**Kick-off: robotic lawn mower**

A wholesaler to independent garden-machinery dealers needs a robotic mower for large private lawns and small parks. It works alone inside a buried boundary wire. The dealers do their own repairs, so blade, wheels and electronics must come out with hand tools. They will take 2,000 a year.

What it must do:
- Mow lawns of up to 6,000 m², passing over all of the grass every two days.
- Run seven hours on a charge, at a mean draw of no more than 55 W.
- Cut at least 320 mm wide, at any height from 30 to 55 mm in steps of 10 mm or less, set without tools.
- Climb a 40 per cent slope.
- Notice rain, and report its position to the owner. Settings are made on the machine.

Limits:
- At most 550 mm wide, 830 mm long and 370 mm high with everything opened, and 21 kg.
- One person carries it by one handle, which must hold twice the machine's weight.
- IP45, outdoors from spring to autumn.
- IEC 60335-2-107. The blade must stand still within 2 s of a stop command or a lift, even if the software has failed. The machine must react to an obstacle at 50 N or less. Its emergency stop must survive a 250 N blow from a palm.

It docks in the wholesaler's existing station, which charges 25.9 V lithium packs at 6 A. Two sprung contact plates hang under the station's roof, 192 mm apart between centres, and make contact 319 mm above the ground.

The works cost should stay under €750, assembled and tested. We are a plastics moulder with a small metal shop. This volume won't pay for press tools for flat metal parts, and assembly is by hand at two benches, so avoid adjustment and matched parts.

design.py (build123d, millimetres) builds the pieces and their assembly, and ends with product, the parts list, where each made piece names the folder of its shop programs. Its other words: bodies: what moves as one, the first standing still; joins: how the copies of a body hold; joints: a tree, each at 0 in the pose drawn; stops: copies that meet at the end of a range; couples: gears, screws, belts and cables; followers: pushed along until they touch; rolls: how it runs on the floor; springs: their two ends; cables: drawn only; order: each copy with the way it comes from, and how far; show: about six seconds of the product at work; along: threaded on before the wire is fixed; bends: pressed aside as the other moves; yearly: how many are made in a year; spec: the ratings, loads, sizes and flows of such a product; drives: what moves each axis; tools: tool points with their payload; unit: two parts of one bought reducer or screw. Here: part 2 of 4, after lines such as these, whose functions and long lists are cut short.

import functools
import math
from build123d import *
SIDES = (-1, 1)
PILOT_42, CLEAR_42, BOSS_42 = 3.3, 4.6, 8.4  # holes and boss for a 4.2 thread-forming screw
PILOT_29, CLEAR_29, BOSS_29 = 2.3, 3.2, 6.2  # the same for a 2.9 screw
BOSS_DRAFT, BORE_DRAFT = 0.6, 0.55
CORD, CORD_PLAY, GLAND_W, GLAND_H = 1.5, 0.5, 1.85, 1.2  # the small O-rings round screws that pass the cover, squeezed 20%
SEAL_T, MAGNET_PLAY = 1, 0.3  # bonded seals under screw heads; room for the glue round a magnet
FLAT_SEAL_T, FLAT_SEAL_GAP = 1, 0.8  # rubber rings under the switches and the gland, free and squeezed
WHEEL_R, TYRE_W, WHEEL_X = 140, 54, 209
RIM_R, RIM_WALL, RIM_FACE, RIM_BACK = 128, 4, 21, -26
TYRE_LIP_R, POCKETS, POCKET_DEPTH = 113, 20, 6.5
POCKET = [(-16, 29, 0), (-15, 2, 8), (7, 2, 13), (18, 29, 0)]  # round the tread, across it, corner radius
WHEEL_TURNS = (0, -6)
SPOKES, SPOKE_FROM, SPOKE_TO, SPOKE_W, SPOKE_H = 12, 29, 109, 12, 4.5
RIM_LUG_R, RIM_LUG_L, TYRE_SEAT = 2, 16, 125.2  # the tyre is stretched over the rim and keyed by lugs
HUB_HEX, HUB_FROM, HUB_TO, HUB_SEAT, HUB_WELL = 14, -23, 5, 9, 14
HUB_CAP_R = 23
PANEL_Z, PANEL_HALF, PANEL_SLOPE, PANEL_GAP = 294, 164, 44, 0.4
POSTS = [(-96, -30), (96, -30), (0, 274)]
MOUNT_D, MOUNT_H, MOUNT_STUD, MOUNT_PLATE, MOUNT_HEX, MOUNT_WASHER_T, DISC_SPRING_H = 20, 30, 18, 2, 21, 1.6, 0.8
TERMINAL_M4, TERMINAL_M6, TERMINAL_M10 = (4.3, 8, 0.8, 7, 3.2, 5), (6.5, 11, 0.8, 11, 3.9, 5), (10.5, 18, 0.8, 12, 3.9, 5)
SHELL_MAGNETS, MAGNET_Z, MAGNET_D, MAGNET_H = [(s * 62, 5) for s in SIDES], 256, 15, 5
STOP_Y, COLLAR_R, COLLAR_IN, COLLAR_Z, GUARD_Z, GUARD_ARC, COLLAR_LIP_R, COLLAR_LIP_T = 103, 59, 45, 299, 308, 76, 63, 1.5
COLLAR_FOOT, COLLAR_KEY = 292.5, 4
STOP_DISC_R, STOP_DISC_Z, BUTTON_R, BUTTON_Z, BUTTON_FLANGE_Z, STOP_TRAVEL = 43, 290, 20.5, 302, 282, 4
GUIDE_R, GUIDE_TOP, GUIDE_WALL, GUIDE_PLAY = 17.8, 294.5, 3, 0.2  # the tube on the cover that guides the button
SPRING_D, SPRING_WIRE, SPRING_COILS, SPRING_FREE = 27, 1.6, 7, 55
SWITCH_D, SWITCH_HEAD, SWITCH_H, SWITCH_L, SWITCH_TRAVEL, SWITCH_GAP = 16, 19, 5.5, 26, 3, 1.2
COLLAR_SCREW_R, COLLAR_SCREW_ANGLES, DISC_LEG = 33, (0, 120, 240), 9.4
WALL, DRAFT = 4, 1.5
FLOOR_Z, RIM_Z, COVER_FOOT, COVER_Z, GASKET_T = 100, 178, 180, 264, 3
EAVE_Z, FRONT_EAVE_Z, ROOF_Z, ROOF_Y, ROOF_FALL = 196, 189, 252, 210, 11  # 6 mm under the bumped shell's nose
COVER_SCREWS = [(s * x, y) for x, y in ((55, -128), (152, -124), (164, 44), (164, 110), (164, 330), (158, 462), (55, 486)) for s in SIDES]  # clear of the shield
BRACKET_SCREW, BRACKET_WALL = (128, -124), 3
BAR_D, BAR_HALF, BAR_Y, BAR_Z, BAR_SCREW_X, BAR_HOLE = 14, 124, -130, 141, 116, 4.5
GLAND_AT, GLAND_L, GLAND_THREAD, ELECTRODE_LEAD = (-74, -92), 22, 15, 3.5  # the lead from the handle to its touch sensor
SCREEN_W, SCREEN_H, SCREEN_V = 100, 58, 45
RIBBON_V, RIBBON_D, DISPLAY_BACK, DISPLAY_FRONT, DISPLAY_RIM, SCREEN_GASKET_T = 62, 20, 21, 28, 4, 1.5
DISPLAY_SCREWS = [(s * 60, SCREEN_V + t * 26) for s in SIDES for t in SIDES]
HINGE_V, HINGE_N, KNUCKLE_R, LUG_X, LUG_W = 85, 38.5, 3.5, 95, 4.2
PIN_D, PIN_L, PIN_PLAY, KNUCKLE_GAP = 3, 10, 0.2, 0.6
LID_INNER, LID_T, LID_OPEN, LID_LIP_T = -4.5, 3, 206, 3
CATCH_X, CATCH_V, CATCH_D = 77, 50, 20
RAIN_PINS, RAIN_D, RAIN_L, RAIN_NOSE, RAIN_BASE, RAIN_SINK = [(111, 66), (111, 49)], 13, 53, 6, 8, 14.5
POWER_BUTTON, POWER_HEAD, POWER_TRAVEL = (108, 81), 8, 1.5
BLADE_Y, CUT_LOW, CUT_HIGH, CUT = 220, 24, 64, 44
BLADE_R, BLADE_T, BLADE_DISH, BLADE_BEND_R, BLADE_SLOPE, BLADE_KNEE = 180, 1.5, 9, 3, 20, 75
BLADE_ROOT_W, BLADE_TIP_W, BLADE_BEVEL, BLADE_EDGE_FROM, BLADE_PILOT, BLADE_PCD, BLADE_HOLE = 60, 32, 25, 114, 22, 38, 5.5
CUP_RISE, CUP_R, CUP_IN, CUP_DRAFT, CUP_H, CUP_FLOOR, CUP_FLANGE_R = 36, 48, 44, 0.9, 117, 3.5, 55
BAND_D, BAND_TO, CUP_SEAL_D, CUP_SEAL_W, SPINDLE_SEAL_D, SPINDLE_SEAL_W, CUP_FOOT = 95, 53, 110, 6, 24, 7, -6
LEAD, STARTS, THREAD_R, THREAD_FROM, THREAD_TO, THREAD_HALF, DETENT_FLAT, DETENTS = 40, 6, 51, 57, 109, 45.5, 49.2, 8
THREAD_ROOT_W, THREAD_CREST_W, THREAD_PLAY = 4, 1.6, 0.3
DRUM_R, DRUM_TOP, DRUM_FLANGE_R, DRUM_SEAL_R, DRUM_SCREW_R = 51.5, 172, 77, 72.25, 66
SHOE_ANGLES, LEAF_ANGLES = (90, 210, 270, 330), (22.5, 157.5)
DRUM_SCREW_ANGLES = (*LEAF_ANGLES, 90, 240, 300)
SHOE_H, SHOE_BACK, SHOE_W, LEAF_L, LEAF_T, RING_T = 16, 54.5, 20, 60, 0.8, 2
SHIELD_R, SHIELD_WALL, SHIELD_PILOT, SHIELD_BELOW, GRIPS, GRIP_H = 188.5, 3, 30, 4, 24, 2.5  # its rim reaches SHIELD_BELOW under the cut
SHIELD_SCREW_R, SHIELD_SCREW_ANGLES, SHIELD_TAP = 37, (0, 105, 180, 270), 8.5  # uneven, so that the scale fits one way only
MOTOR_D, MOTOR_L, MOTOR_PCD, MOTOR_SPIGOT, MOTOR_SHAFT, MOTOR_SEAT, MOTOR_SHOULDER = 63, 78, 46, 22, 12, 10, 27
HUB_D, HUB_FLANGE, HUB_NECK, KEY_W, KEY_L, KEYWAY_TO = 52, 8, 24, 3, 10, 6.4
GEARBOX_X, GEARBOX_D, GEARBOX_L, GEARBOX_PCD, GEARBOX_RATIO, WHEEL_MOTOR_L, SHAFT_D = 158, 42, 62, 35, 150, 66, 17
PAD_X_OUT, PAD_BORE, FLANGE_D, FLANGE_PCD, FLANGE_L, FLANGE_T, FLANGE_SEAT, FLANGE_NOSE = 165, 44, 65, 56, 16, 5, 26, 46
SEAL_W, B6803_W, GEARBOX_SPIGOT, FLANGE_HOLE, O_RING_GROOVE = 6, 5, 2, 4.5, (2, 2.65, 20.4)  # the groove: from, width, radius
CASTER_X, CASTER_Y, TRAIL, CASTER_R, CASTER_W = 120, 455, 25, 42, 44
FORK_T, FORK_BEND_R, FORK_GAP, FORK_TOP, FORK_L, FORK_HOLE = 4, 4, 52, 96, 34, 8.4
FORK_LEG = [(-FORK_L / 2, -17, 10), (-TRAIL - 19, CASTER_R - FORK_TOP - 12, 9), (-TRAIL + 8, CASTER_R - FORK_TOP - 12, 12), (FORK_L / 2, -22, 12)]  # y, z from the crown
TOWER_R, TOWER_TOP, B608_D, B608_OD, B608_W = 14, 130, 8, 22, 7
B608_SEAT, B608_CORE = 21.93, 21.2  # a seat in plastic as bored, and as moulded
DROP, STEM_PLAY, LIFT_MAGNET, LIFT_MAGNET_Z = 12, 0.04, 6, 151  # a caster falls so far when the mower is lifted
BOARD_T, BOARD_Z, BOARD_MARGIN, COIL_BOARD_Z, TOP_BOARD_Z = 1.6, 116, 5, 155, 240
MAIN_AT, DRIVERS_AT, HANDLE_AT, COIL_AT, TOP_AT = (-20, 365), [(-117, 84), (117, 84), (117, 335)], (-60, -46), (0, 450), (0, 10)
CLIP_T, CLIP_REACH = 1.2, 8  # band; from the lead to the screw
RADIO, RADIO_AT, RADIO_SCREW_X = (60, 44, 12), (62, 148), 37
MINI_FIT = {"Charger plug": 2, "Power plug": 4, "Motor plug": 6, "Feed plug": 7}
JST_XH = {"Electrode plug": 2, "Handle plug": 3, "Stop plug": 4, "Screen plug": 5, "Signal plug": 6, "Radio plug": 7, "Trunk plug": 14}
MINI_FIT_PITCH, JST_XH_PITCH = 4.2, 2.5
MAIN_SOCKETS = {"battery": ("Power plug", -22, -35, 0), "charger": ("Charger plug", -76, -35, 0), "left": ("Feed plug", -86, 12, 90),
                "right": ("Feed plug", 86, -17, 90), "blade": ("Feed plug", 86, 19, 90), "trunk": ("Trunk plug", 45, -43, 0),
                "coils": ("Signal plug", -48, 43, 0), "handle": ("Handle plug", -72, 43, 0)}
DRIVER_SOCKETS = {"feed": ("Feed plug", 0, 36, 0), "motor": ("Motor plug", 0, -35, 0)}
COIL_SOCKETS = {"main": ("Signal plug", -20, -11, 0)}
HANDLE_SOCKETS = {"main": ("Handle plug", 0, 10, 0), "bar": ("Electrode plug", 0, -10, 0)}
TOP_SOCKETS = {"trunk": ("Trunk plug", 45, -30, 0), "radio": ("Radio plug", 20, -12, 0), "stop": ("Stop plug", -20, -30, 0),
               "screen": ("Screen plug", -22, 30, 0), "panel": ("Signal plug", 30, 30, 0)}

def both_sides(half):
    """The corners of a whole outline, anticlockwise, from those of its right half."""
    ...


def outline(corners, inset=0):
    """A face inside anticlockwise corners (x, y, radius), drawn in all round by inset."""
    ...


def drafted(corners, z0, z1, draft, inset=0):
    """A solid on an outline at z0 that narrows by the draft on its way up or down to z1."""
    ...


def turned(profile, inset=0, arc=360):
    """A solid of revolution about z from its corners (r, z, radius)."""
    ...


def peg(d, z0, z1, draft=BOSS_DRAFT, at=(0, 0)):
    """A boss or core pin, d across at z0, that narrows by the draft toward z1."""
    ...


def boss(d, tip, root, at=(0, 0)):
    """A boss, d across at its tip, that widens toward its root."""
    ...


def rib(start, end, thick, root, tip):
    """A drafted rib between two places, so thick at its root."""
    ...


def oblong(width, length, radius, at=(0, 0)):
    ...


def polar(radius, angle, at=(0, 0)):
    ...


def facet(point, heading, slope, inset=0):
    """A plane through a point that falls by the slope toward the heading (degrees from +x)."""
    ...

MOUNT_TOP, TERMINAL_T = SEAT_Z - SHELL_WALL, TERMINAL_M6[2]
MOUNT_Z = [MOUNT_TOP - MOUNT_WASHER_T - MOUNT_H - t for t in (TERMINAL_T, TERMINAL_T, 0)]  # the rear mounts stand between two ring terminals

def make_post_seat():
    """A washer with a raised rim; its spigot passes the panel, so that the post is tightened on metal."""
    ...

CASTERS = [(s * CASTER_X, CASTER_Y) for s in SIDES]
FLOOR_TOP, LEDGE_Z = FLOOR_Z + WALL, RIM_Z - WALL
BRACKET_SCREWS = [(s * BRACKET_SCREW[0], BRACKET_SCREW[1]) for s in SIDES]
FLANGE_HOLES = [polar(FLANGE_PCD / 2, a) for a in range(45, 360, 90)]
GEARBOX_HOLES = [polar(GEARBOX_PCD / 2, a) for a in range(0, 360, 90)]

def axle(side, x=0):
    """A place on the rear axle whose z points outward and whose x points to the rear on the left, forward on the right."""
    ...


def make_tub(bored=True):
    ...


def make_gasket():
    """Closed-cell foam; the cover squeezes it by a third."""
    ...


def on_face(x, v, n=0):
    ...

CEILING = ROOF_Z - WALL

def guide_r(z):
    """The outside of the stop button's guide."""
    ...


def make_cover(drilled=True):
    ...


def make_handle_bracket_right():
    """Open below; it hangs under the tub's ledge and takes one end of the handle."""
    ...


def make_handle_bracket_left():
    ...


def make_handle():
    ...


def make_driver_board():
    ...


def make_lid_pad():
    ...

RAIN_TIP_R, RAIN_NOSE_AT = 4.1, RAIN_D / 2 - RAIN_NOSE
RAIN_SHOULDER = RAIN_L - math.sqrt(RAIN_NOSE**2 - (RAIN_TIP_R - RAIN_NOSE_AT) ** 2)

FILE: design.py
def make_rain_pin():
    """An electrode with a bullet nose; a long screw through it holds it and takes its lead."""
    r, sink = RAIN_D / 2, RAIN_L - RAIN_SINK
    with BuildPart() as pin:
        with BuildSketch(Plane.XZ):
            with BuildLine():
                Polyline((RAIN_TIP_R, RAIN_L), (3.75, RAIN_L), (3.75, sink), (2.25, sink), (2.25, 0), (r - 1, 0), (r, 1), (r, RAIN_SHOULDER))
                RadiusArc((r, RAIN_SHOULDER), (RAIN_TIP_R, RAIN_L), -RAIN_NOSE)
            make_face()
        revolve(axis=Axis.Z)
    return pin.part


def make_rain_pin_base():
    """With an O-ring in each end."""
    gland, top = 2 + GLAND_W, RAIN_BASE
    with BuildPart() as base:
        add(turned([(2.25, GLAND_H), (gland, GLAND_H), (gland, 0), (7, 0), (6.9, 3), (5.5, 3), (5.4, top), (gland, top), (gland, top - GLAND_H),
                    (2.15, top - GLAND_H)]))
    return base.part


@functools.cache
def collar_skin(inset):
    section = [(COLLAR_IN, COLLAR_Z - 20, 0), (COLLAR_R, COLLAR_Z - 20, 0), (COLLAR_R - 0.5, COLLAR_Z, 7), (COLLAR_IN + 0.5, COLLAR_Z, 4)]
    with BuildPart() as guard:
        add(Rot(0, 0, 30) * turned([(COLLAR_IN + 0.6, COLLAR_Z - 12), (COLLAR_R - 1.2, COLLAR_Z - 12), (COLLAR_R - 2.4, GUARD_Z, 5),
                                    (COLLAR_IN + 1.4, GUARD_Z, 3.5)], inset, 120))
        for s in SIDES:
            split(bisect_by=facet((*polar(52, 90 + s * GUARD_ARC / 2), COLLAR_Z), 90 + s * (90 + GUARD_ARC / 2), 60, inset), keep=Keep.BOTTOM)
    with BuildPart() as skin:
        add([turned(section, inset), guard.part])
    return skin.part


@functools.cache
def make_stop_collar():
    """Its lip is bonded to the top panel, and it floats with the shell round the button; a key turns the guard to the front."""
    inner, spigot = COLLAR_R - 5, COLLAR_R + 0.3
    with BuildPart() as collar:
        add([collar_skin(0), drafted(oblong(COLLAR_KEY, COLLAR_KEY, 0, (0, COLLAR_R)), PANEL_Z, COLLAR_FOOT, 2)])
        add(turned([(inner, COLLAR_FOOT), (spigot - 0.3, COLLAR_FOOT), (spigot, PANEL_Z), (COLLAR_LIP_R, PANEL_Z),
                    (COLLAR_LIP_R - 0.1, PANEL_Z + COLLAR_LIP_T, 1), (inner, PANEL_Z + COLLAR_LIP_T)]))
        add(collar_skin(2.6), mode=Mode.SUBTRACT)
        split(bisect_by=Plane.XY.offset(COLLAR_FOOT), keep=Keep.TOP)
    return collar.part


DISC_RIM_Z = STOP_DISC_Z - 7


def make_stop_disc():
    """Stands on the cover on three legs, and holds the button in by its flange."""
    r, bore, top = STOP_DISC_R, BUTTON_R + 0.8, STOP_DISC_Z
    legs = [polar(COLLAR_SCREW_R, a) for a in COLLAR_SCREW_ANGLES]
    with BuildPart() as disc:
        add(turned([(r - 2.4, DISC_RIM_Z), (r, DISC_RIM_Z), (r - 0.2, top, 1), (bore + 2, top), (bore + 1.5, top + 0.8), (bore + 0.1, top + 0.8),
                    (bore, BUTTON_FLANGE_Z), (bore + 2.4, BUTTON_FLANGE_Z), (bore + 2.6, top - 3), (r - 2.6, top - 3)]))
        add([boss(DISC_LEG, ROOF_Z, top - 2, at) for at in legs])
        add([peg(PILOT_42, ROOF_Z, top - 3, BORE_DRAFT, at) for at in legs], mode=Mode.SUBTRACT)
    return disc.part


SWITCH_Z = ROOF_Z + FLAT_SEAL_GAP
BUTTON_FOOT, STEM_FOOT, BUTTON_UNDER = ROOF_Z + STOP_TRAVEL, SWITCH_Z + SWITCH_H + SWITCH_GAP, BUTTON_Z - 3.2


def make_stop_button():
    """A cap whose long skirt slides on the cover's guide and lands on the roof; its stem presses the switch."""
    r, flange, foot = BUTTON_R, BUTTON_FLANGE_Z, BUTTON_FOOT
    skirt = [(guide_r(z) + GUIDE_PLAY, z) for z in (BUTTON_UNDER, foot + 0.6)]
    with BuildPart() as button:
        add(turned([(0, BUTTON_UNDER), (3.2, BUTTON_UNDER), (3.6, STEM_FOOT), (5.3, STEM_FOOT), (5.7, BUTTON_UNDER), *skirt, (skirt[1][0] + 0.5, foot),
                    (r - 0.1, foot), (r + 0.15, flange - 2.5), (r + 3, flange - 2.5), (r + 2.95, flange), (r + 0.1, flange), (r - 0.1, BUTTON_Z - 0.8, 2.5),
                    (0, BUTTON_Z)]))
    return button.part


def make_stop_spring():
    with BuildPart() as spring:
        with BuildSketch():
            Circle(SPRING_D / 2)
            Circle(SPRING_D / 2 - SPRING_WIRE, mode=Mode.SUBTRACT)
        extrude(amount=BUTTON_UNDER - ROOF_Z)
    return spring.part


# ---------------------------------------------------------------- wheels and casters
def rim_lugs(radius):
    spindle = turned([(0, -RIM_LUG_L / 2), (RIM_LUG_R - 1, -RIM_LUG_L / 2), (RIM_LUG_R, 0), (RIM_LUG_R - 1, RIM_LUG_L / 2), (0, RIM_LUG_L / 2)])
    return [Rot(0, 0, 360 / SPOKES * (k + 0.5)) * Pos(radius - 0.6, 0) * spindle for k in range(SPOKES)]


@functools.cache
def make_tyre():
    """About z, outer side up: two staggered rows of pockets leave a zigzag rib with a tooth to each side."""
    half = TYRE_W / 2
    with BuildPart() as pocket:
        extrude(Plane.YZ.offset(WHEEL_R - POCKET_DEPTH) * outline(POCKET), POCKET_DEPTH + 1, dir=(1, 0, 0))
    with BuildPart() as tyre:
        add(turned([(TYRE_SEAT - 0.25, -half), (WHEEL_R - 1.2, -half), (WHEEL_R, 0), (WHEEL_R - 1.2, half - 1.5), (WHEEL_R - 8, half - 1, 4),
                    (WHEEL_R - 15, half + 1, 10), (TYRE_LIP_R, half - 1, 2), (TYRE_LIP_R - 0.5, RIM_FACE), (TYRE_SEAT - 0.2, RIM_FACE), (TYRE_SEAT, 0)]))
        add([Rot(0, 0, 360 / POCKETS * (k + row / 2)) * Rot(180 * row, 0, 0) * pocket.part for k in range(POCKETS) for row in (0, 1)], mode=Mode.SUBTRACT)
        add(rim_lugs(TYRE_SEAT), mode=Mode.SUBTRACT)
    return tyre.part


@functools.cache
def make_rim():
    under, inner = RIM_FACE - RIM_WALL, RIM_R - RIM_WALL
    length = SPOKE_TO - SPOKE_FROM
    with BuildPart() as spoke:  # a pair of ridges joined at their ends
        add(drafted(oblong(length, SPOKE_W, 3.5, (SPOKE_FROM + length / 2, 0)), RIM_FACE, RIM_FACE + SPOKE_H, 8))
        add(drafted(oblong(length - 5, SPOKE_W - 5.5, 1.6, (SPOKE_FROM + length / 2, 0)), RIM_FACE + SPOKE_H, RIM_FACE, 8), mode=Mode.SUBTRACT)
    with BuildPart() as rim:
        add(turned([(3.3, HUB_TO), (3.3, HUB_SEAT), (HUB_WELL - 0.11, HUB_SEAT), (HUB_WELL, RIM_FACE - 0.5), (HUB_WELL + 0.5, RIM_FACE), (RIM_R - 0.2, RIM_FACE),
                    (RIM_R, 0), (RIM_R - 0.25, RIM_BACK), (inner, RIM_BACK),
                    (inner - 0.7, under, 1.2), (HUB_WELL + 3.2, under, 1.2), (HUB_WELL + 3, HUB_SEAT - 3.3), (11.5, HUB_SEAT - 3.3, 1.2), (11.2, HUB_FROM),
                    (3.3, HUB_FROM)][::-1]))
        add([Rot(0, 0, 360 / SPOKES * k) * part for k in range(SPOKES)
             for part in (spoke.part, rib((10.5, 0) if k % 2 else (HUB_WELL + 2, 0), (inner + 1, 0), 2.4, under + 1,
                                          -14 if k % 2 else HUB_SEAT - 2))] + rim_lugs(RIM_R))
        add(peg(2 * HUB_WELL - 0.4, HUB_SEAT, RIM_FACE, 0), mode=Mode.SUBTRACT)
        with BuildSketch(Plane.XY.offset(HUB_FROM)):
            RegularPolygon(HUB_HEX / 2 + 0.32, 6, major_radius=False, rotation=30)
        extrude(amount=HUB_TO - HUB_FROM, taper=BORE_DRAFT, mode=Mode.SUBTRACT)
    return rim.part


def make_hub_cap():
    """Soft, and a little wider than the well that it plugs."""
    with BuildPart() as cap:
        add(turned([(0, 0.6), (HUB_WELL - 1.4, 0.6, 0.6), (HUB_WELL - 1.2, -7), (HUB_WELL - 0.4, -7), (HUB_WELL + 0.24, -6), (HUB_WELL + 0.3, 0), (HUB_CAP_R, 0),
                    (HUB_CAP_R - 0.1, 2.2, 1), (0, 2.8)]))
    return cap.part


FLANGE_FACE = PAD_X_OUT - GEARBOX_X
FLANGE_SPIGOT = [(PAD_BORE / 2 - 0.75, 0), (PAD_BORE / 2 - 0.15, 1), (PAD_BORE / 2 - 0.15, FLANGE_FACE), (FLANGE_D / 2 - 0.5, FLANGE_FACE),
                 (FLANGE_D / 2, FLANGE_FACE + 0.5), (FLANGE_D / 2, FLANGE_FACE + FLANGE_T)]
SEAT_M7 = FLANGE_SEAT / 2 - 0.005  # 6803 bearing, 26 M7
BEARING_SEAT = [(FLANGE_SEAT / 2 + 0.4, 0), (SEAT_M7, 0.4), (SEAT_M7, GEARBOX_SPIGOT + B6803_W), (FLANGE_SEAT / 2 - 1.5, GEARBOX_SPIGOT + B6803_W)]
SEAL_SEAT = [(FLANGE_SEAT / 2 + 0.4, FLANGE_L), (FLANGE_SEAT / 2, FLANGE_L - 0.7), (FLANGE_SEAT / 2, FLANGE_L - SEAL_W - 1),
             (FLANGE_SEAT / 2 - 1.5, FLANGE_L - SEAL_W - 1)]


def make_drive_flange():
    """Carries the gearbox, the outboard 6803 bearing and the shaft seal; an O-ring seals its spigot in the tub."""
    start, width, floor = O_RING_GROOVE
    with BuildPart() as flange:
        add(turned([*FLANGE_SPIGOT, (FLANGE_NOSE / 2, FLANGE_FACE + FLANGE_T), (FLANGE_NOSE / 2, FLANGE_L), *SEAL_SEAT, *BEARING_SEAT[::-1]]))
        add(turned([(floor, start), (PAD_BORE / 2, start), (PAD_BORE / 2, start + width), (floor, start + width)]), mode=Mode.SUBTRACT)
        with Locations(*FLANGE_HOLES, *GEARBOX_HOLES):
            Hole(FLANGE_HOLE / 2)
    return flange.part


def make_caster_wheel(bored=True):
    core, half = B608_CORE / 2, CASTER_W / 2
    side = [(core - 0.6, 0), (core - 0.4, half - B608_W), (core, half - B608_W), (core + 0.1, half - 0.7), (core + 0.8, half), (core + 3, half),
            (core + 3.2, 1.5, 1.2),
            (CASTER_R - 3.5, 1.5, 1.2), (CASTER_R - 3.3, half), (CASTER_R - 1, half, 1), (CASTER_R - 0.2, half / 2, 40)]
    with BuildPart() as wheel:
        add(turned([(c[0], -c[1], *c[2:]) for c in side] + [(CASTER_R, 0)] + side[:0:-1]))
        if bored:
            add([peg(B608_SEAT, s * half, s * (half - B608_W), 0) for s in SIDES], mode=Mode.SUBTRACT)
    return wheel.part


def make_caster_fork():
    """About the stem; the wheel trails toward -y."""
    half, t, drop = FORK_GAP / 2, FORK_T, FORK_TOP - CASTER_R
    section = [(half, -drop - 15, 0), (half + t, -drop - 15, 0), (half + t, 0, FORK_BEND_R + t)]
    with BuildPart() as fork:
        extrude(Plane.XZ * outline(both_sides(section) + [(-half, -t, FORK_BEND_R), (half, -t, FORK_BEND_R)]), 50, both=True)
        extrude(Plane.YZ * outline(FORK_LEG + [(FORK_L / 2, 1, 0), (-FORK_L / 2, 1, 0)]), FORK_GAP, both=True, mode=Mode.INTERSECT)
        add([peg(FORK_HOLE, 0, -t, 0), Pos(0, -TRAIL, -drop) * Rot(0, 90, 0) * peg(FORK_HOLE, -FORK_GAP, FORK_GAP, 0)], mode=Mode.SUBTRACT)
    return fork.part


STEM_THREAD, STEM_COLLAR, STEM_TOP, STEM_R = 15, FLOOR_Z + 1 - FORK_TOP, LIFT_MAGNET_Z - FORK_TOP, (B608_D - STEM_PLAY) / 2
STEM_RELIEF, STEM_POCKET = (3.1, 2), LIFT_MAGNET + 0.1  # radius and width of the M8 thread's relief; the magnet's hole
STEM_GROOVE = (3, TOWER_TOP + DROP - FORK_TOP, 0.75)  # for a DIN 6799 ring, size 6: radius, from, width
STEM_JOURNAL = [(STEM_R - 0.3, STEM_TOP), (STEM_R, STEM_TOP - 0.8), (STEM_R, STEM_COLLAR), (6, STEM_COLLAR), (6, 0)]
DUST_CAP_H = COIL_BOARD_Z - 1 - TOWER_TOP


def make_caster_stem():
    """Greased, it slides in its two bearings: the mower rests on its collar, and lifted it hangs by its ring."""
    floor, start, width = STEM_GROOVE
    with BuildPart() as stem:
        add(turned([(0, -STEM_THREAD), (3.2, -STEM_THREAD), (4, 0.8 - STEM_THREAD), (4, -STEM_RELIEF[1]), (STEM_RELIEF[0], -STEM_RELIEF[1]), (STEM_RELIEF[0], 0),
                    *STEM_JOURNAL[::-1], (0, STEM_TOP)]))
        add([ring(2 * floor, B608_D, start, start + width), peg(STEM_POCKET, STEM_TOP, STEM_TOP - LIFT_MAGNET, 0)], mode=Mode.SUBTRACT)
    return stem.part


def make_dust_cap():
    top = DUST_CAP_H
    with BuildPart() as cap:
        add(turned([(0, top - 2), (TOWER_R - 2.8, top - 2), (TOWER_R - 1.8, 0), (TOWER_R - 0.38, 0), (TOWER_R - 0.3, -5.2), (TOWER_R + 0.5, -6), (TOWER_R + 2, -6),
                    (TOWER_R + 1.8, 1.8), (TOWER_R + 0.2, 2), (TOWER_R - 0.8, top, 1.5), (0, top)]))
    return cap.part


# ---------------------------------------------------------------- cutting unit
PITCH = LEAD / STARTS
CUP_Z = CUT + CUP_RISE
SHOE_Z, DRUM_FLANGE_TOP = DRUM_TOP - SHOE_H, FLOOR_TOP + 3.3
CUP_TURN = LEAF_ANGLES[0] + 90  # as drawn, a detent flat faces each leaf
MOTOR_HOLES = [polar(MOTOR_PCD / 2, a) for a in range(45, 360, 90)]
SHIELD_SCREWS = [polar(SHIELD_SCREW_R, a) for a in SHIELD_SCREW_ANGLES]
BLADE_HOLES = [polar(BLADE_PCD / 2, a) for a in range(45, 360, 90)]


def ridge(section, start, sweep_angle, z):
    """A length of right-hand thread of this (r, z) section, from the angle start; it passes the angle 0 at height z."""
    path = Helix(LEAD, LEAD * sweep_angle / 360, CUP_R, mode=Mode.PRIVATE)
    return Pos(0, 0, z + LEAD * start / 360) * Rot(0, 0, start) * Solid.sweep(Plane.XZ * outline(section), path, is_frenet=True)


@functools.cache
def cup_thread():
    """Six starts, broken where the die parts, with three flats on each side: at every eighth of a turn, 5 mm of cut, a leaf lies on one."""
    flare = (THREAD_ROOT_W - THREAD_CREST_W) / 2 / (THREAD_R - CUP_R)
    section = [(CUP_R - 1, -THREAD_ROOT_W / 2 - flare), (THREAD_R, -THREAD_CREST_W / 2), (THREAD_R, THREAD_CREST_W / 2), (CUP_R - 1, THREAD_ROOT_W / 2 + flare)]
    first, lengths = ridge(section, 10, 160, 0), []
    for z in (PITCH * k for k in range(7, 16)):
        angles = [min(max(360 * (limit - z) / LEAD, 0), 180) for limit in (THREAD_FROM, THREAD_TO)]
        start, end = (min(max(polar(CUP_R, a)[0], -THREAD_HALF), THREAD_HALF) for a in angles)  # blunt, and drafted along the slide
        with BuildPart() as length:
            add(Pos(0, 0, z) * first)
            with BuildSketch():
                add(outline([(start + 1, 1), (start - 1.5, THREAD_R), (end + 1.5, THREAD_R), (end - 1, 1)]))
                RegularPolygon(DETENT_FLAT, DETENTS, major_radius=False, rotation=180 / DETENTS, mode=Mode.INTERSECT)
            extrude(amount=CUP_H, mode=Mode.INTERSECT)
        lengths.append(length.part)
    return lengths + [Rot(0, 0, 180) * s for s in lengths]


CUP_BAND = [(BAND_D / 2 - 1.2, 0), (BAND_D / 2, 3), (BAND_D / 2, BAND_TO), (CUP_R, BAND_TO + 0.5)]  # the seal's track, with its lead-in
SPINDLE_BORE = [(SPINDLE_SEAL_D / 2 + 0.4, CUP_FOOT), (SPINDLE_SEAL_D / 2, CUP_FOOT + 0.7), (SPINDLE_SEAL_D / 2, CUP_FOOT + SPINDLE_SEAL_W),
                (MOTOR_SPIGOT / 2, CUP_FOOT + SPINDLE_SEAL_W), (MOTOR_SPIGOT / 2, CUP_FLOOR - 0.5)]
CUP_CORE_D, CUP_GATE_T, SHIELD_DRILL = 20, 3, SHIELD_TAP + 2


@functools.cache
def make_motor_cup(machined=True):
    """Holds the blade motor and leads its heat out to the air over the blade; one turn in the drum moves it through the whole cutting range."""
    top, hub, pilot, core = CUP_H, SPINDLE_SEAL_D / 2 + 3, SHIELD_PILOT, CUP_CORE_D / 2
    band = CUP_BAND if machined else [CUP_BAND[0], (CUP_R, 2)]
    bore = SPINDLE_BORE[::-1] if machined else [(core, CUP_FLOOR - 1.5), (core - 0.5, CUP_FOOT + CUP_GATE_T), (0, CUP_FOOT + CUP_GATE_T), (0, CUP_FOOT)]
    with BuildPart() as cup:
        add(turned([(hub - 0.3, CUP_FOOT), (hub, 0), (pilot - 2.2, 0), (pilot - 1.9, -2.5), (pilot - 0.3, -2.5), (pilot - 0.1, 0), *band, (CUP_R - 0.15, top - 3.2),
                    (CUP_FLANGE_R, top - 2.8), (CUP_FLANGE_R, top), (CUP_IN + (top - CUP_FLOOR) * math.tan(math.radians(CUP_DRAFT)), top),
                    (CUP_IN, CUP_FLOOR, 1.5), (MOTOR_SPIGOT / 2 + 0.5, CUP_FLOOR), *bore]))
        add(cup_thread() + [peg(8, SHIELD_DRILL + 3, CUP_FLOOR - 1, -3, at) for at in SHIELD_SCREWS])
        add([Rot(0, 0, a) * drafted(oblong(8, 3, 0, (SHIELD_SCREW_R + 5, 0)), CUP_FLOOR - 1, SHIELD_DRILL + 2, 3) for a in SHIELD_SCREW_ANGLES])
        if machined:
            add([peg(5.5, 0, CUP_FLOOR, 0, at) for at in MOTOR_HOLES] + [peg(4, 0, SHIELD_TAP, 0, at) for at in SHIELD_SCREWS], mode=Mode.SUBTRACT)
            add([peg(3.3, SHIELD_TAP, SHIELD_DRILL, 0, at) for at in SHIELD_SCREWS], mode=Mode.SUBTRACT)
    return cup.part


SHOE_BAY = [(45, -SHOE_W / 2 + 6.3), (SHOE_BACK, -SHOE_W / 2), (SHOE_BACK, SHOE_W / 2), (45, SHOE_W / 2 - 6.3)]
LEAF_X = DETENT_FLAT - 0.4
LEAF_BAY = [(x, s * y) for s in SIDES for x, y in [(41, LEAF_L / 2 + 0.5), (LEAF_X + LEAF_T, LEAF_L / 2 + 0.5), (LEAF_X + LEAF_T, LEAF_L / 2 - 3),
        (53.5, LEAF_L / 2 - 7)][::-s]]


@functools.cache
def make_drum():
    """Sealed into the tub's floor: it guides the cup, and holds its seal, and the thread shoes and detent leaves in bays."""
    flange, seat, lip, seal, guide = DRUM_FLANGE_TOP, FLOOR_TOP + CUP_SEAL_W, FLOOR_TOP + CUP_SEAL_W + 3, CUP_SEAL_D / 2, BAND_D / 2 + 0.2
    bays = [(a, SHOE_BAY) for a in SHOE_ANGLES] + [(a, LEAF_BAY) for a in LEAF_ANGLES]
    screws = [polar(DRUM_SCREW_R, a) for a in DRUM_SCREW_ANGLES]
    with BuildPart() as drum:
        add([peg(2 * DRUM_FLANGE_R, FLOOR_TOP, flange, 2), peg(CUP_SEAL_D + 7, flange, lip, 2), peg(2 * DRUM_R + 6, DRUM_TOP, flange, -BORE_DRAFT)])
        add([Rot(0, 0, a) * drafted(bay, flange, DRUM_TOP, BORE_DRAFT, -3.2) for a, bay in bays] + [boss(BOSS_42, DRUM_TOP, flange, at) for at in screws])
        add([rib(polar(DRUM_R + 2, a), polar(DRUM_SCREW_R - 2.5, a), 2.6, flange, DRUM_TOP - 2) for a in DRUM_SCREW_ANGLES])
        add([rib(polar(DRUM_R + 1.5, a), polar(DRUM_R + 6.5, a), 7, flange, DRUM_TOP) for a in (SHOE_ANGLES[1] - 15, SHOE_ANGLES[3] + 15)])  # between close bays
        add([peg(2 * DRUM_R + 1.2, DRUM_TOP, lip, BORE_DRAFT)] + [Rot(0, 0, a) * drafted(bay, DRUM_TOP, lip, BORE_DRAFT, -0.15) for a, bay in bays],
            mode=Mode.SUBTRACT)
        add([Rot(0, 0, a) * rib((DRUM_R + 0.6, 0), (SHOE_BACK + 1, 0), 2.8, lip, SHOE_Z) for a in SHOE_ANGLES])
        add([Rot(0, 0, a) * rib((LEAF_X - 1.6, s * (LEAF_L / 2 - 0.4)), (LEAF_X + 2, s * (LEAF_L / 2 - 0.4)), 2.8, lip, SHOE_Z) for a in LEAF_ANGLES for s in SIDES])
        add(turned([(0, FLOOR_TOP), (seal + 0.5, FLOOR_TOP), (seal - 0.02, FLOOR_TOP + 0.8), (seal - 0.07, seat), (guide, seat), (guide, lip - 0.8), (guide + 0.6, lip),
                    (0, lip)]), mode=Mode.SUBTRACT)
        add(turned([(DRUM_SEAL_R - 1.7, FLOOR_TOP), (DRUM_SEAL_R + 1.7, FLOOR_TOP), (DRUM_SEAL_R + 1.6, FLOOR_TOP + 1.9), (DRUM_SEAL_R - 1.6, FLOOR_TOP + 1.9)]),
            mode=Mode.SUBTRACT)
        add([peg(PILOT_42, end, end + way * 32, BORE_DRAFT, at) for at in screws for end, way in ((FLOOR_TOP, 1), (DRUM_TOP, -1))], mode=Mode.SUBTRACT)
    return drum.part


@functools.cache
def make_thread_shoe():
    """A dovetailed block with two lengths of thread; about the drum's axis, from its own foot."""
    root, crest = PITCH - THREAD_CREST_W - 2 * THREAD_PLAY, PITCH - THREAD_ROOT_W - 2 * THREAD_PLAY
    section = [(CUP_R + 0.4, -crest / 2 - 0.15), (DRUM_R + 1, -root / 2 - 0.55), (DRUM_R + 1, root / 2 + 0.55), (CUP_R + 0.4, crest / 2 + 0.15)]
    groove = (CUP_Z - SHOE_Z + LEAD * (SHOE_ANGLES[0] - CUP_TURN) / 360 + PITCH / 2) % PITCH
    lengths = [ridge(section, -10, 20, groove + PITCH * k) for k in range(2)]
    with BuildPart() as teeth:
        add(lengths)
        add(drafted([(45, -6), (SHOE_BACK, -6.6), (SHOE_BACK, 6.6), (45, 6)], -2, SHOE_H + 2, 0), mode=Mode.INTERSECT)
    with BuildPart() as shoe:
        extrude(outline(SHOE_BAY), SHOE_H - 0.1)
        split(bisect_by=Plane.YZ.offset(DRUM_R + 0.1), keep=Keep.TOP)
        add(teeth.part)
    return shoe.part


def make_detent_leaf():
    """Lies loose on two shoulders; the cup's greased crests bow it 2.2 mm, with 85 N."""
    with BuildPart() as leaf:
        extrude(outline(oblong(LEAF_L, SHOE_H - 0.4, 1)), LEAF_T)
    return leaf.part


def make_drum_ring():
    """Shuts the bays, and stops the cup at the lowest cut."""
    with BuildPart() as ring:
        with BuildSketch():
            Circle(DRUM_SCREW_R + 7)
            Circle(DRUM_R + 0.3, mode=Mode.SUBTRACT)
            with Locations(*[polar(DRUM_SCREW_R, a) for a in DRUM_SCREW_ANGLES]):
                Circle(CLEAR_42 / 2, mode=Mode.SUBTRACT)
        extrude(amount=RING_T)
    return ring.part


SHIELD_RIM, SHIELD_SHOULDER = -CUP_RISE - SHIELD_BELOW, -18
SHIELD_TOP = [(SHIELD_PILOT + 0.2, 0), (54, 0, 3), (59, -5.5, 3), (168, -11, 20), (SHIELD_R - 0.6, SHIELD_SHOULDER, 6), (SHIELD_R, SHIELD_RIM)]  # r, z under the cup's floor


@functools.cache
def make_shield():
    """Shuts the blade in from above and all round; the hand turns it by the ribs outside its rim, and a longer tick means a higher cut."""
    inner = SHIELD_R - SHIELD_WALL
    under = [(inner, SHIELD_RIM), (inner - 0.6, SHIELD_SHOULDER - 2.2, 3), (167.4, -14, 17), (57.6, -8.5, 6), (52.7, -SHIELD_WALL, 1), (SHIELD_PILOT + 0.2, -SHIELD_WALL)]
    with BuildPart() as grip:
        add(rib((inner + 1, 0), (SHIELD_R + GRIP_H, 0), 2.6, SHIELD_RIM, SHIELD_SHOULDER - 1))
        split(bisect_by=facet((SHIELD_R + GRIP_H, 0, SHIELD_SHOULDER - 8), 0, 50), keep=Keep.BOTTOM)
    with BuildPart() as shield:
        add(turned((SHIELD_TOP + under)[::-1]))
        add([Rot(0, 0, 360 / GRIPS * k) * grip.part for k in range(GRIPS)])
        for k in range(DETENTS):
            tick = drafted(oblong(4, 1.2, 0, (SHIELD_R + 1, 0)), SHIELD_SHOULDER - 6 - 2 * k, SHIELD_SHOULDER + 2, -BORE_DRAFT)
            add(Rot(0, 0, 90 - CUP_TURN - 360 / DETENTS * k) * tick, mode=Mode.SUBTRACT)
        add([peg(CLEAR_42, 0, -SHIELD_WALL, 0, at) for at in SHIELD_SCREWS], mode=Mode.SUBTRACT)
    return shield.part


BLADE_RUN = BLADE_DISH / math.tan(math.radians(BLADE_SLOPE))
BLADE_TIP = math.sqrt(BLADE_R**2 - (BLADE_TIP_W / 2) ** 2)


def blade_plan(tip):
    arm = [(BLADE_ROOT_W / 2, -BLADE_ROOT_W / 2, 18), (tip, -BLADE_TIP_W / 2, 0), (tip, BLADE_TIP_W / 2, 0)]
    return [(*polar(math.hypot(x, y), a + math.degrees(math.atan2(y, x))), r) for a in range(0, 360, 90) for x, y, r in arm]


def blade_edge():
    """The leading edge of the arm along +x, from its inner end to the tip."""
    root = BLADE_ROOT_W / 2
    return (BLADE_EDGE_FROM, -root + (root - BLADE_TIP_W / 2) * (BLADE_EDGE_FROM - root) / (BLADE_TIP - root)), (BLADE_TIP, -BLADE_TIP_W / 2)


@functools.cache
def make_blade():
    """A star of four dished arms; the tips' underside is at z = 0, and each leading edge is bevelled."""
    t, r, shift = BLADE_T, BLADE_BEND_R, BLADE_T * math.tan(math.radians(BLADE_SLOPE / 2))
    side = [(0, BLADE_DISH), (BLADE_KNEE, BLADE_DISH, r), (BLADE_KNEE + BLADE_RUN, 0, r + t), (BLADE_R, 0), (BLADE_R, t), (BLADE_KNEE + BLADE_RUN + shift, t, r),
            (BLADE_KNEE + shift, BLADE_DISH + t, r + t), (0, BLADE_DISH + t)]
    start, tip = (Vector(*p) for p in blade_edge())
    along = (tip - start).normalized()
    with BuildPart() as arm:
        extrude(Plane.XZ * outline(side), 45, both=True)
        extrude(outline(blade_plan(BLADE_TIP)), 20, mode=Mode.INTERSECT)
        bevel = outline([(0, 0), (2 * t / math.tan(math.radians(BLADE_BEVEL)), 2 * t), (-1, 2 * t), (-1, 0)])
        extrude(Plane(start, x_dir=along.rotate(Axis.Z, 90), z_dir=along) * bevel, BLADE_R, dir=along, mode=Mode.SUBTRACT)
    with BuildPart() as blade:
        add([Rot(0, 0, a) * arm.part for a in range(0, 360, 90)])
        Hole(BLADE_PILOT / 2 + 0.1)
        with Locations(*BLADE_HOLES):
            Hole(BLADE_HOLE / 2)
    return blade.part


HUB_FOOT, HUB_TOP = BLADE_DISH - 1, MOTOR_SHOULDER
HUB_PROFILE = [(BLADE_PILOT / 2 - 0.55, HUB_FOOT), (BLADE_PILOT / 2 - 0.05, HUB_FOOT + 0.5), (BLADE_PILOT / 2 - 0.05, BLADE_DISH + BLADE_T),
               (HUB_D / 2, BLADE_DISH + BLADE_T), (HUB_D / 2, BLADE_DISH + BLADE_T + HUB_FLANGE),
               (HUB_NECK / 2, BLADE_DISH + BLADE_T + HUB_FLANGE), (HUB_NECK / 2, HUB_TOP)]


def make_blade_hub():
    with BuildPart() as hub:
        add(turned([(MOTOR_SEAT / 2, HUB_FOOT), *HUB_PROFILE, (MOTOR_SEAT / 2, HUB_TOP)]))
        with Locations((KEYWAY_TO / 2, 0, HUB_TOP)):
            Box(KEYWAY_TO, KEY_W, 2 * HUB_TOP, mode=Mode.SUBTRACT)
        with Locations(*BLADE_HOLES):
            Hole(2.5)
    return hub.part


# ---------------------------------------------------------------- bought parts
def ring(bore, outside, z0, z1):
    return turned([(bore / 2, z0), (outside / 2, z0), (outside / 2, z1), (bore / 2, z1)])

def bearing_rings(bore, land, outside, width):
    race = lambda r: [(r, width / 2 - 1), (r - 0.6, width / 2), (r, width / 2 + 1)]
    inner = turned([(bore / 2, 0), (land / 2, 0), *race(land / 2), (land / 2, width), (bore / 2, width)])
    outer = turned([(land / 2 + 0.25, 0), (outside / 2, 0), (outside / 2, width), (land / 2 + 0.25, width), *race(land / 2 + 0.05)[::-1]])
    return inner, outer


def hexagon(across, z0, z1, bore=0):
    with BuildPart() as prism:
        with BuildSketch(Plane.XY.offset(z0)):
            RegularPolygon(across / 2, 6, major_radius=False)
            if bore:
                Circle(bore / 2, mode=Mode.SUBTRACT)
        extrude(amount=z1 - z0)
    return prism.part


def block(size, z0, radius=1, at=(0, 0)):
    return drafted(oblong(size[0], size[1], radius, at), z0, z0 + size[2], 0)


@functools.cache
def tapping_screw(d, length):
    head, high = 1.9 * d, 0.83 * d
    with BuildPart() as screw:
        add(turned([(0, -length), (0.1 * d, -length), (d / 2, 0.8 * d - length), (d / 2, 0), (head / 2, 0), (head / 2, 0.58 * high), (0.325 * head, high),
                    (0, high)]))
        add(hexagon(0.8 * d, 0.35 * high, high), mode=Mode.SUBTRACT)
    return screw.part


@functools.cache
def cap_screw(d, length):
    """ISO 4762."""
    head, key = {4: (7, 3), 8: (13, 6)}[d]
    with BuildPart() as screw:
        add(turned([(0, -length), (d / 2 - 0.5, -length), (d / 2, 0.5 - length), (d / 2, 0), (head / 2, 0), (head / 2, 0.9 * d), (0.45 * head, d), (0, d)]))
        add(hexagon(key, 0.45 * d, d), mode=Mode.SUBTRACT)
    return screw.part


@functools.cache
def button_screw(d, length):
    """ISO 7380."""
    head, high, key = {4: (7.6, 2.2, 2.5), 5: (9.5, 2.75, 3), 6: (10.5, 3.3, 4)}[d]
    with BuildPart() as screw:
        add(turned([(0, -length), (d / 2 - 0.6, -length), (d / 2, 0.6 - length), (d / 2, 0), (head / 2, 0), (head / 2, 0.15 * high), (0.45 * head, 0.4 * high),
                    (0.25 * head, high), (0, high)]))
        add(hexagon(key, 0.4 * high, high), mode=Mode.SUBTRACT)
    return screw.part


@functools.cache
def lock_nut(d):
    """ISO 10511."""
    across, high, top = {4: (7, 3.2, 5), 6: (10, 5.2, 7), 8: (13, 6.8, 9.2)}[d]
    with BuildPart() as nut:
        add([hexagon(across, 0, high, d), ring(d, 0.9 * across, high, top)])
    return nut.part


def o_ring(bore, cord):
    with BuildPart() as seal:
        Torus((bore + cord) / 2, cord / 2)
    return seal.part


def bonded_seal(bore, outside):
    """The steel ring, and the rubber lip inside it, which stands proud until the screw is tight."""
    r, web, proud = bore / 2, bore / 2 + 0.25 * (outside - bore), 0.15
    lip = [(r, 0.3 * SEAL_T), (r + 0.2, -proud), (web - 0.2, -proud), (web, 0)]
    return ring(2 * web, outside, 0, SEAL_T), turned(lip + [(x, SEAL_T - z) for x, z in reversed(lip)])


def make_disc_spring():
    """DIN 2093 A 12.5, as fitted: two thirds of the way to flat, 600 N."""
    return turned([(3.1, DISC_SPRING_H - 0.7), (5.9, 0), (6.25, 0), (6.25, 0.7), (3.6, DISC_SPRING_H), (3.1, DISC_SPRING_H)])


def make_hinge_pin():
    """ISO 8741: the ridges beside its grooves bite into the console's lug; the lid turns on the smooth end."""
    r = PIN_D / 2
    return turned([(0, 0), (r + 0.04, 0), (r + 0.04, LUG_W - 0.6), (r, LUG_W), (r, PIN_L - 0.4), (r - 0.3, PIN_L), (0, PIN_L)])


def p_clip(d):
    """Shut round a lead that runs along y."""
    r, screw = d / 2 + CLIP_T, d / 2 + CLIP_REACH
    with BuildPart() as clip:
        with BuildSketch(Plane.XZ):
            Rectangle(screw + 5, 2 * CLIP_T, align=Align.MIN)
            with Locations((0, r)):
                Circle(r)
                Circle(d / 2, mode=Mode.SUBTRACT)
        extrude(amount=5, both=True)
        with Locations((screw, 0)):
            Hole(2.2)
    return clip.part


def shaft_seal(d, outside, width, wiper=False):
    """Air side on z = 0; the wiper is a second lip there."""
    return turned([(d / 2 + 1.2, 0), (outside / 2, 0), (outside / 2, width), (outside / 2 - 1.2, width), (outside / 2 - 1.2, 1.4), (d / 2 + 2, 1.4),
                   (d / 2 + 2, width - 1), (d / 2, width - 1.5), (d / 2, width - 2.5), *[(d / 2 + 1, 1.4), (d / 2, 0.4), (d / 2, 0)] * wiper])


def make_stem_clip():
    """DIN 6799, size 6."""
    with BuildPart() as clip:
        add(ring(2 * STEM_GROOVE[0], 12, 0, 0.7))
        add(block((6, 5.3, 0.7), 0, 0, (4, 0)), mode=Mode.SUBTRACT)
    return clip.part


def make_gland():
    """M12 x 1.5, shut on its lead."""
    with BuildPart() as gland:
        add([peg(12, -GLAND_THREAD, 0, 0), hexagon(15, 0, 3.5), turned([(0, 3.5), (8.4, 3.5), (8.4, GLAND_L, 5), (0, GLAND_L)])])
        add([peg(8, -GLAND_THREAD, GLAND_L - 8, 0), peg(ELECTRODE_LEAD, 0, GLAND_L, 0)], mode=Mode.SUBTRACT)
    return gland.part


def make_gearbox_housing():
    """Along the axle, from its mounting face."""
    with BuildPart() as housing:
        add(turned([(3, -GEARBOX_L), (GEARBOX_D / 2, -GEARBOX_L), (GEARBOX_D / 2, 0), (FLANGE_SEAT / 2 - 0.02, 0), (FLANGE_SEAT / 2 - 0.02, GEARBOX_SPIGOT),
                    (11, GEARBOX_SPIGOT), (11, 0), (SHAFT_D / 2 + 0.03, 0), (SHAFT_D / 2 + 0.03, -16), (17, -16), (17, 8 - GEARBOX_L), (3, 8 - GEARBOX_L)]))
        add([peg(4, 0, -12, 0, at) for at in GEARBOX_HOLES], mode=Mode.SUBTRACT)
    return housing.part


SHAFT_END = WHEEL_X + HUB_TO - GEARBOX_X


def make_gearbox_output():
    """The planet carriers and the shaft, with a hexagon and an M6 thread for the wheel."""
    round_to, k5 = WHEEL_X + HUB_FROM - GEARBOX_X - 0.5, SHAFT_D / 2 + 0.003
    with BuildPart() as shaft:
        add(turned([(4.2, 8.2 - GEARBOX_L), (16.5, 8.2 - GEARBOX_L), (16.5, -16.05), (k5, -16.05), (k5, round_to - 1.5), (SHAFT_D / 2 - 0.4, round_to),
                    (0, round_to), (0, 19 - GEARBOX_L), (4.2, 19 - GEARBOX_L)]))
        add(Rot(0, 0, 30) * hexagon(HUB_HEX, round_to, SHAFT_END))
        add(peg(6, SHAFT_END, SHAFT_END - 16, 0), mode=Mode.SUBTRACT)
    return shaft.part


def make_wheel_motor_stator():
    face, tail = -GEARBOX_L, -GEARBOX_L - WHEEL_MOTOR_L
    return turned([(0, tail), (GEARBOX_D / 2 - 1.5, tail), (GEARBOX_D / 2, tail + 1.5), (GEARBOX_D / 2, face - 8), (GEARBOX_D / 2 - 1, face - 8),
                   (GEARBOX_D / 2 - 1, face), (2.53, face), (2.53, face - 10), (10.5, face - 10), (10.5, tail + 12), (2.53, tail + 12), (2.53, tail + 3),
                   (0, tail + 3)])


def make_wheel_motor_rotor():
    """With the sun wheel of the first stage on its shaft."""
    face, tail = -GEARBOX_L, -GEARBOX_L - WHEEL_MOTOR_L
    return turned([(0, tail + 3.5), (2.5, tail + 3.5), (2.5, tail + 12.05), (10, tail + 12.05), (10, face - 10.05), (2.5, face - 10.05), (2.5, face + 9),
                   (4, face + 9), (4, face + 18), (0, face + 18)])


def make_blade_motor_stator():
    """From its mounting face."""
    r, bore = MOTOR_D / 2, MOTOR_SHAFT / 2 + 0.03
    with BuildPart() as stator:
        add(turned([(bore, -2), (MOTOR_SPIGOT / 2 - 0.05, -2), (MOTOR_SPIGOT / 2 - 0.05, 0), (r, 0), (r, MOTOR_L - 2), (r - 2, MOTOR_L), (0, MOTOR_L),
                    (0, MOTOR_L - 4), (bore, MOTOR_L - 4), (bore, MOTOR_L - 16), (17, MOTOR_L - 16), (17, 12), (bore, 12)]))
        add([peg(5, 0, 10, 0, at) for at in MOTOR_HOLES], mode=Mode.SUBTRACT)
    return stator.part


KEY_Z, KEY_IN = HUB_FOOT + 3, MOTOR_SEAT / 2 - 1.8


def make_blade_motor_rotor():
    """From the level of the cut; DIN 6885 keyway and an M5 thread at the shaft's end."""
    face, r, end = CUP_RISE + CUP_FLOOR, MOTOR_SHAFT / 2, HUB_FOOT + 0.3
    with BuildPart() as rotor:
        add(turned([(2.5, end), (MOTOR_SEAT / 2 - 0.5, end), (MOTOR_SEAT / 2 - 0.01, end + 0.5), (MOTOR_SEAT / 2 - 0.01, MOTOR_SHOULDER), (r, MOTOR_SHOULDER),
                    (r, face + 12.05), (16.5, face + 12.05), (16.5, face + MOTOR_L - 16.05), (r, face + MOTOR_L - 16.05), (r, face + MOTOR_L - 5),
                    (0, face + MOTOR_L - 5), (0, end + 14), (2.5, end + 14)]))
        add(block((KEY_W, KEY_W, KEY_L), KEY_Z, 0, (KEY_IN + KEY_W / 2, 0)), mode=Mode.SUBTRACT)
    return rotor.part


def make_mount_plate():
    """Either end of a rubber buffer: the hexagon lies on z = 0, its stud points down."""
    with BuildPart() as plate:
        add([turned([(0, -MOUNT_STUD), (2.4, -MOUNT_STUD), (3, 0.6 - MOUNT_STUD), (3, 0), (0, 0)]), Rot(0, 0, 30) * hexagon(MOUNT_HEX, 0, MOUNT_PLATE)])
    return plate.part


def ring_terminal(hole, outside, thick, reach, tube, length):
    """The ring lies on z = 0; the wire leaves along +y."""
    with BuildPart() as terminal:
        add([ring(hole, outside, 0, thick), block((0.7 * tube, reach + 2 - outside / 2, thick), 0, 0, (0, (reach + outside / 2) / 2))])
        add(Pos(0, reach, tube / 2 + 0.1) * Rot(-90, 0, 0) * peg(tube, 0, length, 0))
    return terminal.part


def make_vent():
    with BuildPart() as vent:
        add([hexagon(17, 0, 3), peg(15, 3, 6, 10), ring(7, 12, -10, 0)])
    return vent.part


def make_touchscreen():
    """Frame and controller board of a 4.3 inch module, in the console's coordinates."""
    with BuildPart() as module:
        add([block((SCREEN_W + 2 * DISPLAY_RIM, SCREEN_H + 2 * DISPLAY_RIM, DISPLAY_FRONT - DISPLAY_BACK), DISPLAY_BACK, 1, (0, SCREEN_V)),
             block((128, 60, BOARD_T), DISPLAY_BACK - BOARD_T, 2, (0, SCREEN_V))])
        add(block(plug_size("Screen plug")[:2] + (6,), DISPLAY_BACK - BOARD_T - 6, 0.5, (0, RIBBON_V)))
        add([peg(CLEAR_29, DISPLAY_BACK, 0, 0, at) for at in DISPLAY_SCREWS], mode=Mode.SUBTRACT)
    return module.part


def make_power_button():
    with BuildPart() as body:
        add([turned([(0, -18), (5.2, -18), (5.2, -12), (6, -12), (6, 0), (7.5, 0), (7.5, 1.5), (7, 2), (7, POWER_HEAD - 1), (6, POWER_HEAD), (5.55, POWER_HEAD), (5.55, 2),
                     (0, 2)])] + [block((0.5, 2.8, 5), -23, 0, (s * 2.5, 0)) for s in SIDES])
    return body.part


def make_power_button_cap():
    return turned([(0, 2 + POWER_TRAVEL), (5.5, 2 + POWER_TRAVEL), (5.5, POWER_HEAD + 6, 4.5), (0, POWER_HEAD + 6)])


def make_stop_switch():
    """From the underside of its head, with four solder tags."""
    r = SWITCH_D / 2
    with BuildPart() as body:
        add(turned([(0, -SWITCH_L), (r - 0.8, -SWITCH_L), (r - 0.8, -14), (r, -14), (r, 0), (SWITCH_HEAD / 2, 0), (SWITCH_HEAD / 2, 1), (r, 2), (6.55, 2),
                    (6.55, -SWITCH_TRAVEL - 4), (0, -SWITCH_TRAVEL - 4)]))
        add([block((0.5, 2.8, 5), -SWITCH_L - 5, 0, (s * 2, t * 2.2)) for s in SIDES for t in SIDES])
    return body.part


def make_stop_switch_plunger():
    return turned([(0, -4), (6.5, -4), (6.5, SWITCH_H, 0.5), (0, SWITCH_H)])


def make_radio():
    """From the face of its two ears."""
    with BuildPart() as radio:
        add([block(RADIO, 6 - RADIO[2], 3), block((2 * RADIO_SCREW_X + 9, 10, BOARD_T), -BOARD_T, 3)])
        add([peg(CLEAR_29, 0, -BOARD_T, 0, (s * RADIO_SCREW_X, 0)) for s in SIDES], mode=Mode.SUBTRACT)
    return radio.part


def plug_size(kind):
    return ((MINI_FIT[kind] - 1) * MINI_FIT_PITCH + 5.4, 9.6, 23) if kind in MINI_FIT else ((JST_XH[kind] - 1) * JST_XH_PITCH + 4.9, 5.8, 10)


@functools.cache
def plug(kind):
    """A keyed plug, latched in its socket."""
    size = plug_size(kind)
    with BuildPart() as pair:
        add([block((size[0], size[1], size[2] * 0.55), 0, 0.4), block((size[0] - 0.8, size[1] - 0.8, size[2]), 0, 0.4),
             block((4, 2, size[2] * 0.5), size[2] * 0.4, 0, (0, -size[1] / 2 - 0.5))])
    return pair.part


# ---------------------------------------------------------------- places
def up(at, z, turn=0):
    return Location((*at, z), (0, 0, turn))


def down(at, z):
    return Location((*at, z), (180, 0, 0))


FLIP = Rot(180, 0, 0)
HERE = Location()
BLADE_AT, STOP_AT = (0, BLADE_Y), (0, STOP_Y)
DRIVES = [axle(s, GEARBOX_X) for s in SIDES]
WHEELS = [axle(s, WHEEL_X) * Rot(0, 0, turn) for s, turn in zip(SIDES, WHEEL_TURNS)]
CUP = up(BLADE_AT, CUP_Z, CUP_TURN)
CUTTER = up(BLADE_AT, CUT)
FORKS = [up(at, FORK_TOP) for at in CASTERS]
CASTER_AXLES = [fork * Pos(0, -TRAIL, CASTER_R - FORK_TOP) * Rot(0, 90, 0) for fork in FORKS]
CASTER_BEARINGS = (-CASTER_W / 2, CASTER_W / 2 - B608_W)
STEM_BEARINGS = [up(at, z) for at in CASTERS for z in (FLOOR_Z + 1, TOWER_TOP - B608_W)]
LID = on_face(0, HINGE_V, HINGE_N) * Rot(-LID_OPEN, 0, 0)
OVER = Rot(0, 180, 0)
MOUNT_WASHER_Z, INNER_TERMINAL_Z = [CEILING, CEILING, MOUNT_Z[2] - WALL], CEILING - MOUNT_WASHER_T - DISC_SPRING_H
MOUNT_NUT_Z = [INNER_TERMINAL_Z - TERMINAL_T, INNER_TERMINAL_Z - TERMINAL_T, MOUNT_WASHER_Z[2] - MOUNT_WASHER_T]
UPPER_TERMINALS = [up(at, MOUNT_TOP - MOUNT_WASHER_T, 30 * s) * OVER for s, at in zip(SIDES, POSTS)]
LOWER_TERMINALS = [up(at, MOUNT_Z[0] - TERMINAL_T, -30 * s) for s, at in zip(SIDES, POSTS)]  # wide, so that the O-ring inside them meets the mount's plate
INNER_TERMINALS = [up(at, INNER_TERMINAL_Z) * OVER for at in POSTS[:2]]
RAIN_SEALS = [on_face(*at, RAIN_BASE + RAIN_L - RAIN_SINK) for at in RAIN_PINS]
RAIN_TERMINALS = [on_face(*at, -WALL - 1) * Rot(0, 0, 135) * OVER for at in RAIN_PINS]
HANDLE_TERMINAL = up((-BAR_SCREW_X, BAR_Y), BAR_Z - BAR_D / 2, -90) * OVER
GLAND, POWER_SWITCH = down(GLAND_AT, LEDGE_Z - FLAT_SEAL_GAP), on_face(*POWER_BUTTON, FLAT_SEAL_GAP)
MAIN, HANDLE, COILS, TOP = up(MAIN_AT, BOARD_Z), up(HANDLE_AT, BOARD_Z), up(COIL_AT, COIL_BOARD_Z), down(TOP_AT, TOP_BOARD_Z)
DRIVERS = [up(at, BOARD_Z) for at in DRIVERS_AT]
BOARDS = {"Main board-1": (MAIN, MAIN_SOCKETS), **{f"Driver board-{k}": (place, DRIVER_SOCKETS) for k, place in enumerate(DRIVERS, 1)},
          "Handle board-1": (HANDLE, HANDLE_SOCKETS), "Coil board-1": (COILS, COIL_SOCKETS), "Top board-1": (TOP, TOP_SOCKETS)}
SOCKETS = {(name, use): (kind, place * up((x, y), BOARD_T, turn)) for name, (place, spots) in BOARDS.items() for use, (kind, x, y, turn) in spots.items()}


def sockets(kind):
    return [place for other, place in SOCKETS.values() if other == kind]


if __name__ == "__main__":
    tyre, rim, hub_cap, flange = make_tyre(), make_rim(), make_hub_cap(), make_drive_flange()
    shoe, leaf, lid_pad, seat = make_thread_shoe(), make_detent_leaf(), make_lid_pad(), make_post_seat()
    housing, output, stator, rotor, mount_plate = make_gearbox_housing(), make_gearbox_output(), make_wheel_motor_stator(), make_wheel_motor_rotor(), make_mount_plate()
    fork, stem, caster_wheel, dust_cap, driver = make_caster_fork(), make_caster_stem(), make_caster_wheel(), make_dust_cap(), make_driver_board()
    (inner_608, outer_608), (inner_6803, outer_6803) = bearing_rings(B608_D, 12.5, B608_OD, B608_W), bearing_rings(SHAFT_D, 19.9, FLANGE_SEAT, B6803_W)
    catch, magnet, lift_magnet, stem_clip = peg(CATCH_D, 0, 2, 0), peg(MAGNET_D, 0, MAGNET_H, 0), peg(LIFT_MAGNET, 0, LIFT_MAGNET, 0), make_stem_clip()
    (ring_m4, lip_m4), (ring_m5, lip_m5), (ring_m6, lip_m6) = bonded_seal(4.5, 7), bonded_seal(5.7, 9), bonded_seal(6.7, 11)
    disc_spring, flat_seal, mount_washer = make_disc_spring(), ring(12, 15, 0, FLAT_SEAL_T), ring(6.4, 18, 0, MOUNT_WASHER_T)
    assembly = Compound(children=[
        HERE * make_tub(),  # Tub-1
        Pos(0, 0, RIM_Z) * make_gasket(),  # Gasket-1
        HERE * make_cover(),  # Cover-1
        *[down(at, LEDGE_Z) * tapping_screw(4.2, 16) for at in COVER_SCREWS if at not in COVER_SCREWS[2:4]],  # Cover screw
        HERE * make_handle_bracket_left(),  # Left handle bracket-1
        HERE * make_handle_bracket_right(),  # Right handle bracket-1
        *[down(at, LEDGE_Z - BRACKET_WALL) * tapping_screw(4.2, 19) for at in COVER_SCREWS[2:4] + BRACKET_SCREWS],  # Bracket screw
        Pos(0, BAR_Y, BAR_Z) * make_handle(),  # Handle-1
        HANDLE_TERMINAL * ring_terminal(*TERMINAL_M4),  # Handle terminal-1
        *[down((s * BAR_SCREW_X, BAR_Y), BAR_Z - BAR_D / 2 - t) * tapping_screw(4.2, 25) for s, t in zip(SIDES, (TERMINAL_M4[2], 0))],  # Handle screw
        down(GLAND_AT, LEDGE_Z) * flat_seal,  # Flat seal-1
        GLAND * make_gland(),  # Gland-1
        up(GLAND_AT, RIM_Z) * hexagon(18, 0, 6, 12),  # Gland nut-1

        *[place * flange for place in DRIVES],  # Drive flange
        *[place * housing for place in DRIVES],  # Gearbox housing
        *[place * Pos(0, 0, GEARBOX_X - WHEEL_X) * output for place in WHEELS],  # Gearbox output
        *[place * stator for place in DRIVES],  # Wheel motor stator
        *[place * rotor for place in DRIVES],  # Wheel motor rotor
        *[place * Pos(0, 0, GEARBOX_SPIGOT) * inner_6803 for place in DRIVES],  # Axle bearing inner ring
        *[place * Pos(0, 0, GEARBOX_SPIGOT) * outer_6803 for place in DRIVES],  # Axle bearing outer ring
        *[place * Pos(0, 0, FLANGE_L - 1) * FLIP * shaft_seal(SHAFT_D, FLANGE_SEAT, SEAL_W) for place in DRIVES],  # Axle seal
        *[place * Pos(0, 0, 3.3) * o_ring(40, 2) for place in DRIVES],  # Flange O-ring
        *[place * up(at, FLANGE_L) * ring_m4 for place in DRIVES for at in GEARBOX_HOLES],  # Gearbox seal ring
        *[place * up(at, FLANGE_L) * lip_m4 for place in DRIVES for at in GEARBOX_HOLES],  # Gearbox seal lip
        *[place * up(at, FLANGE_L + SEAL_T) * cap_screw(4, 25) for place in DRIVES for at in GEARBOX_HOLES],  # Gearbox screw
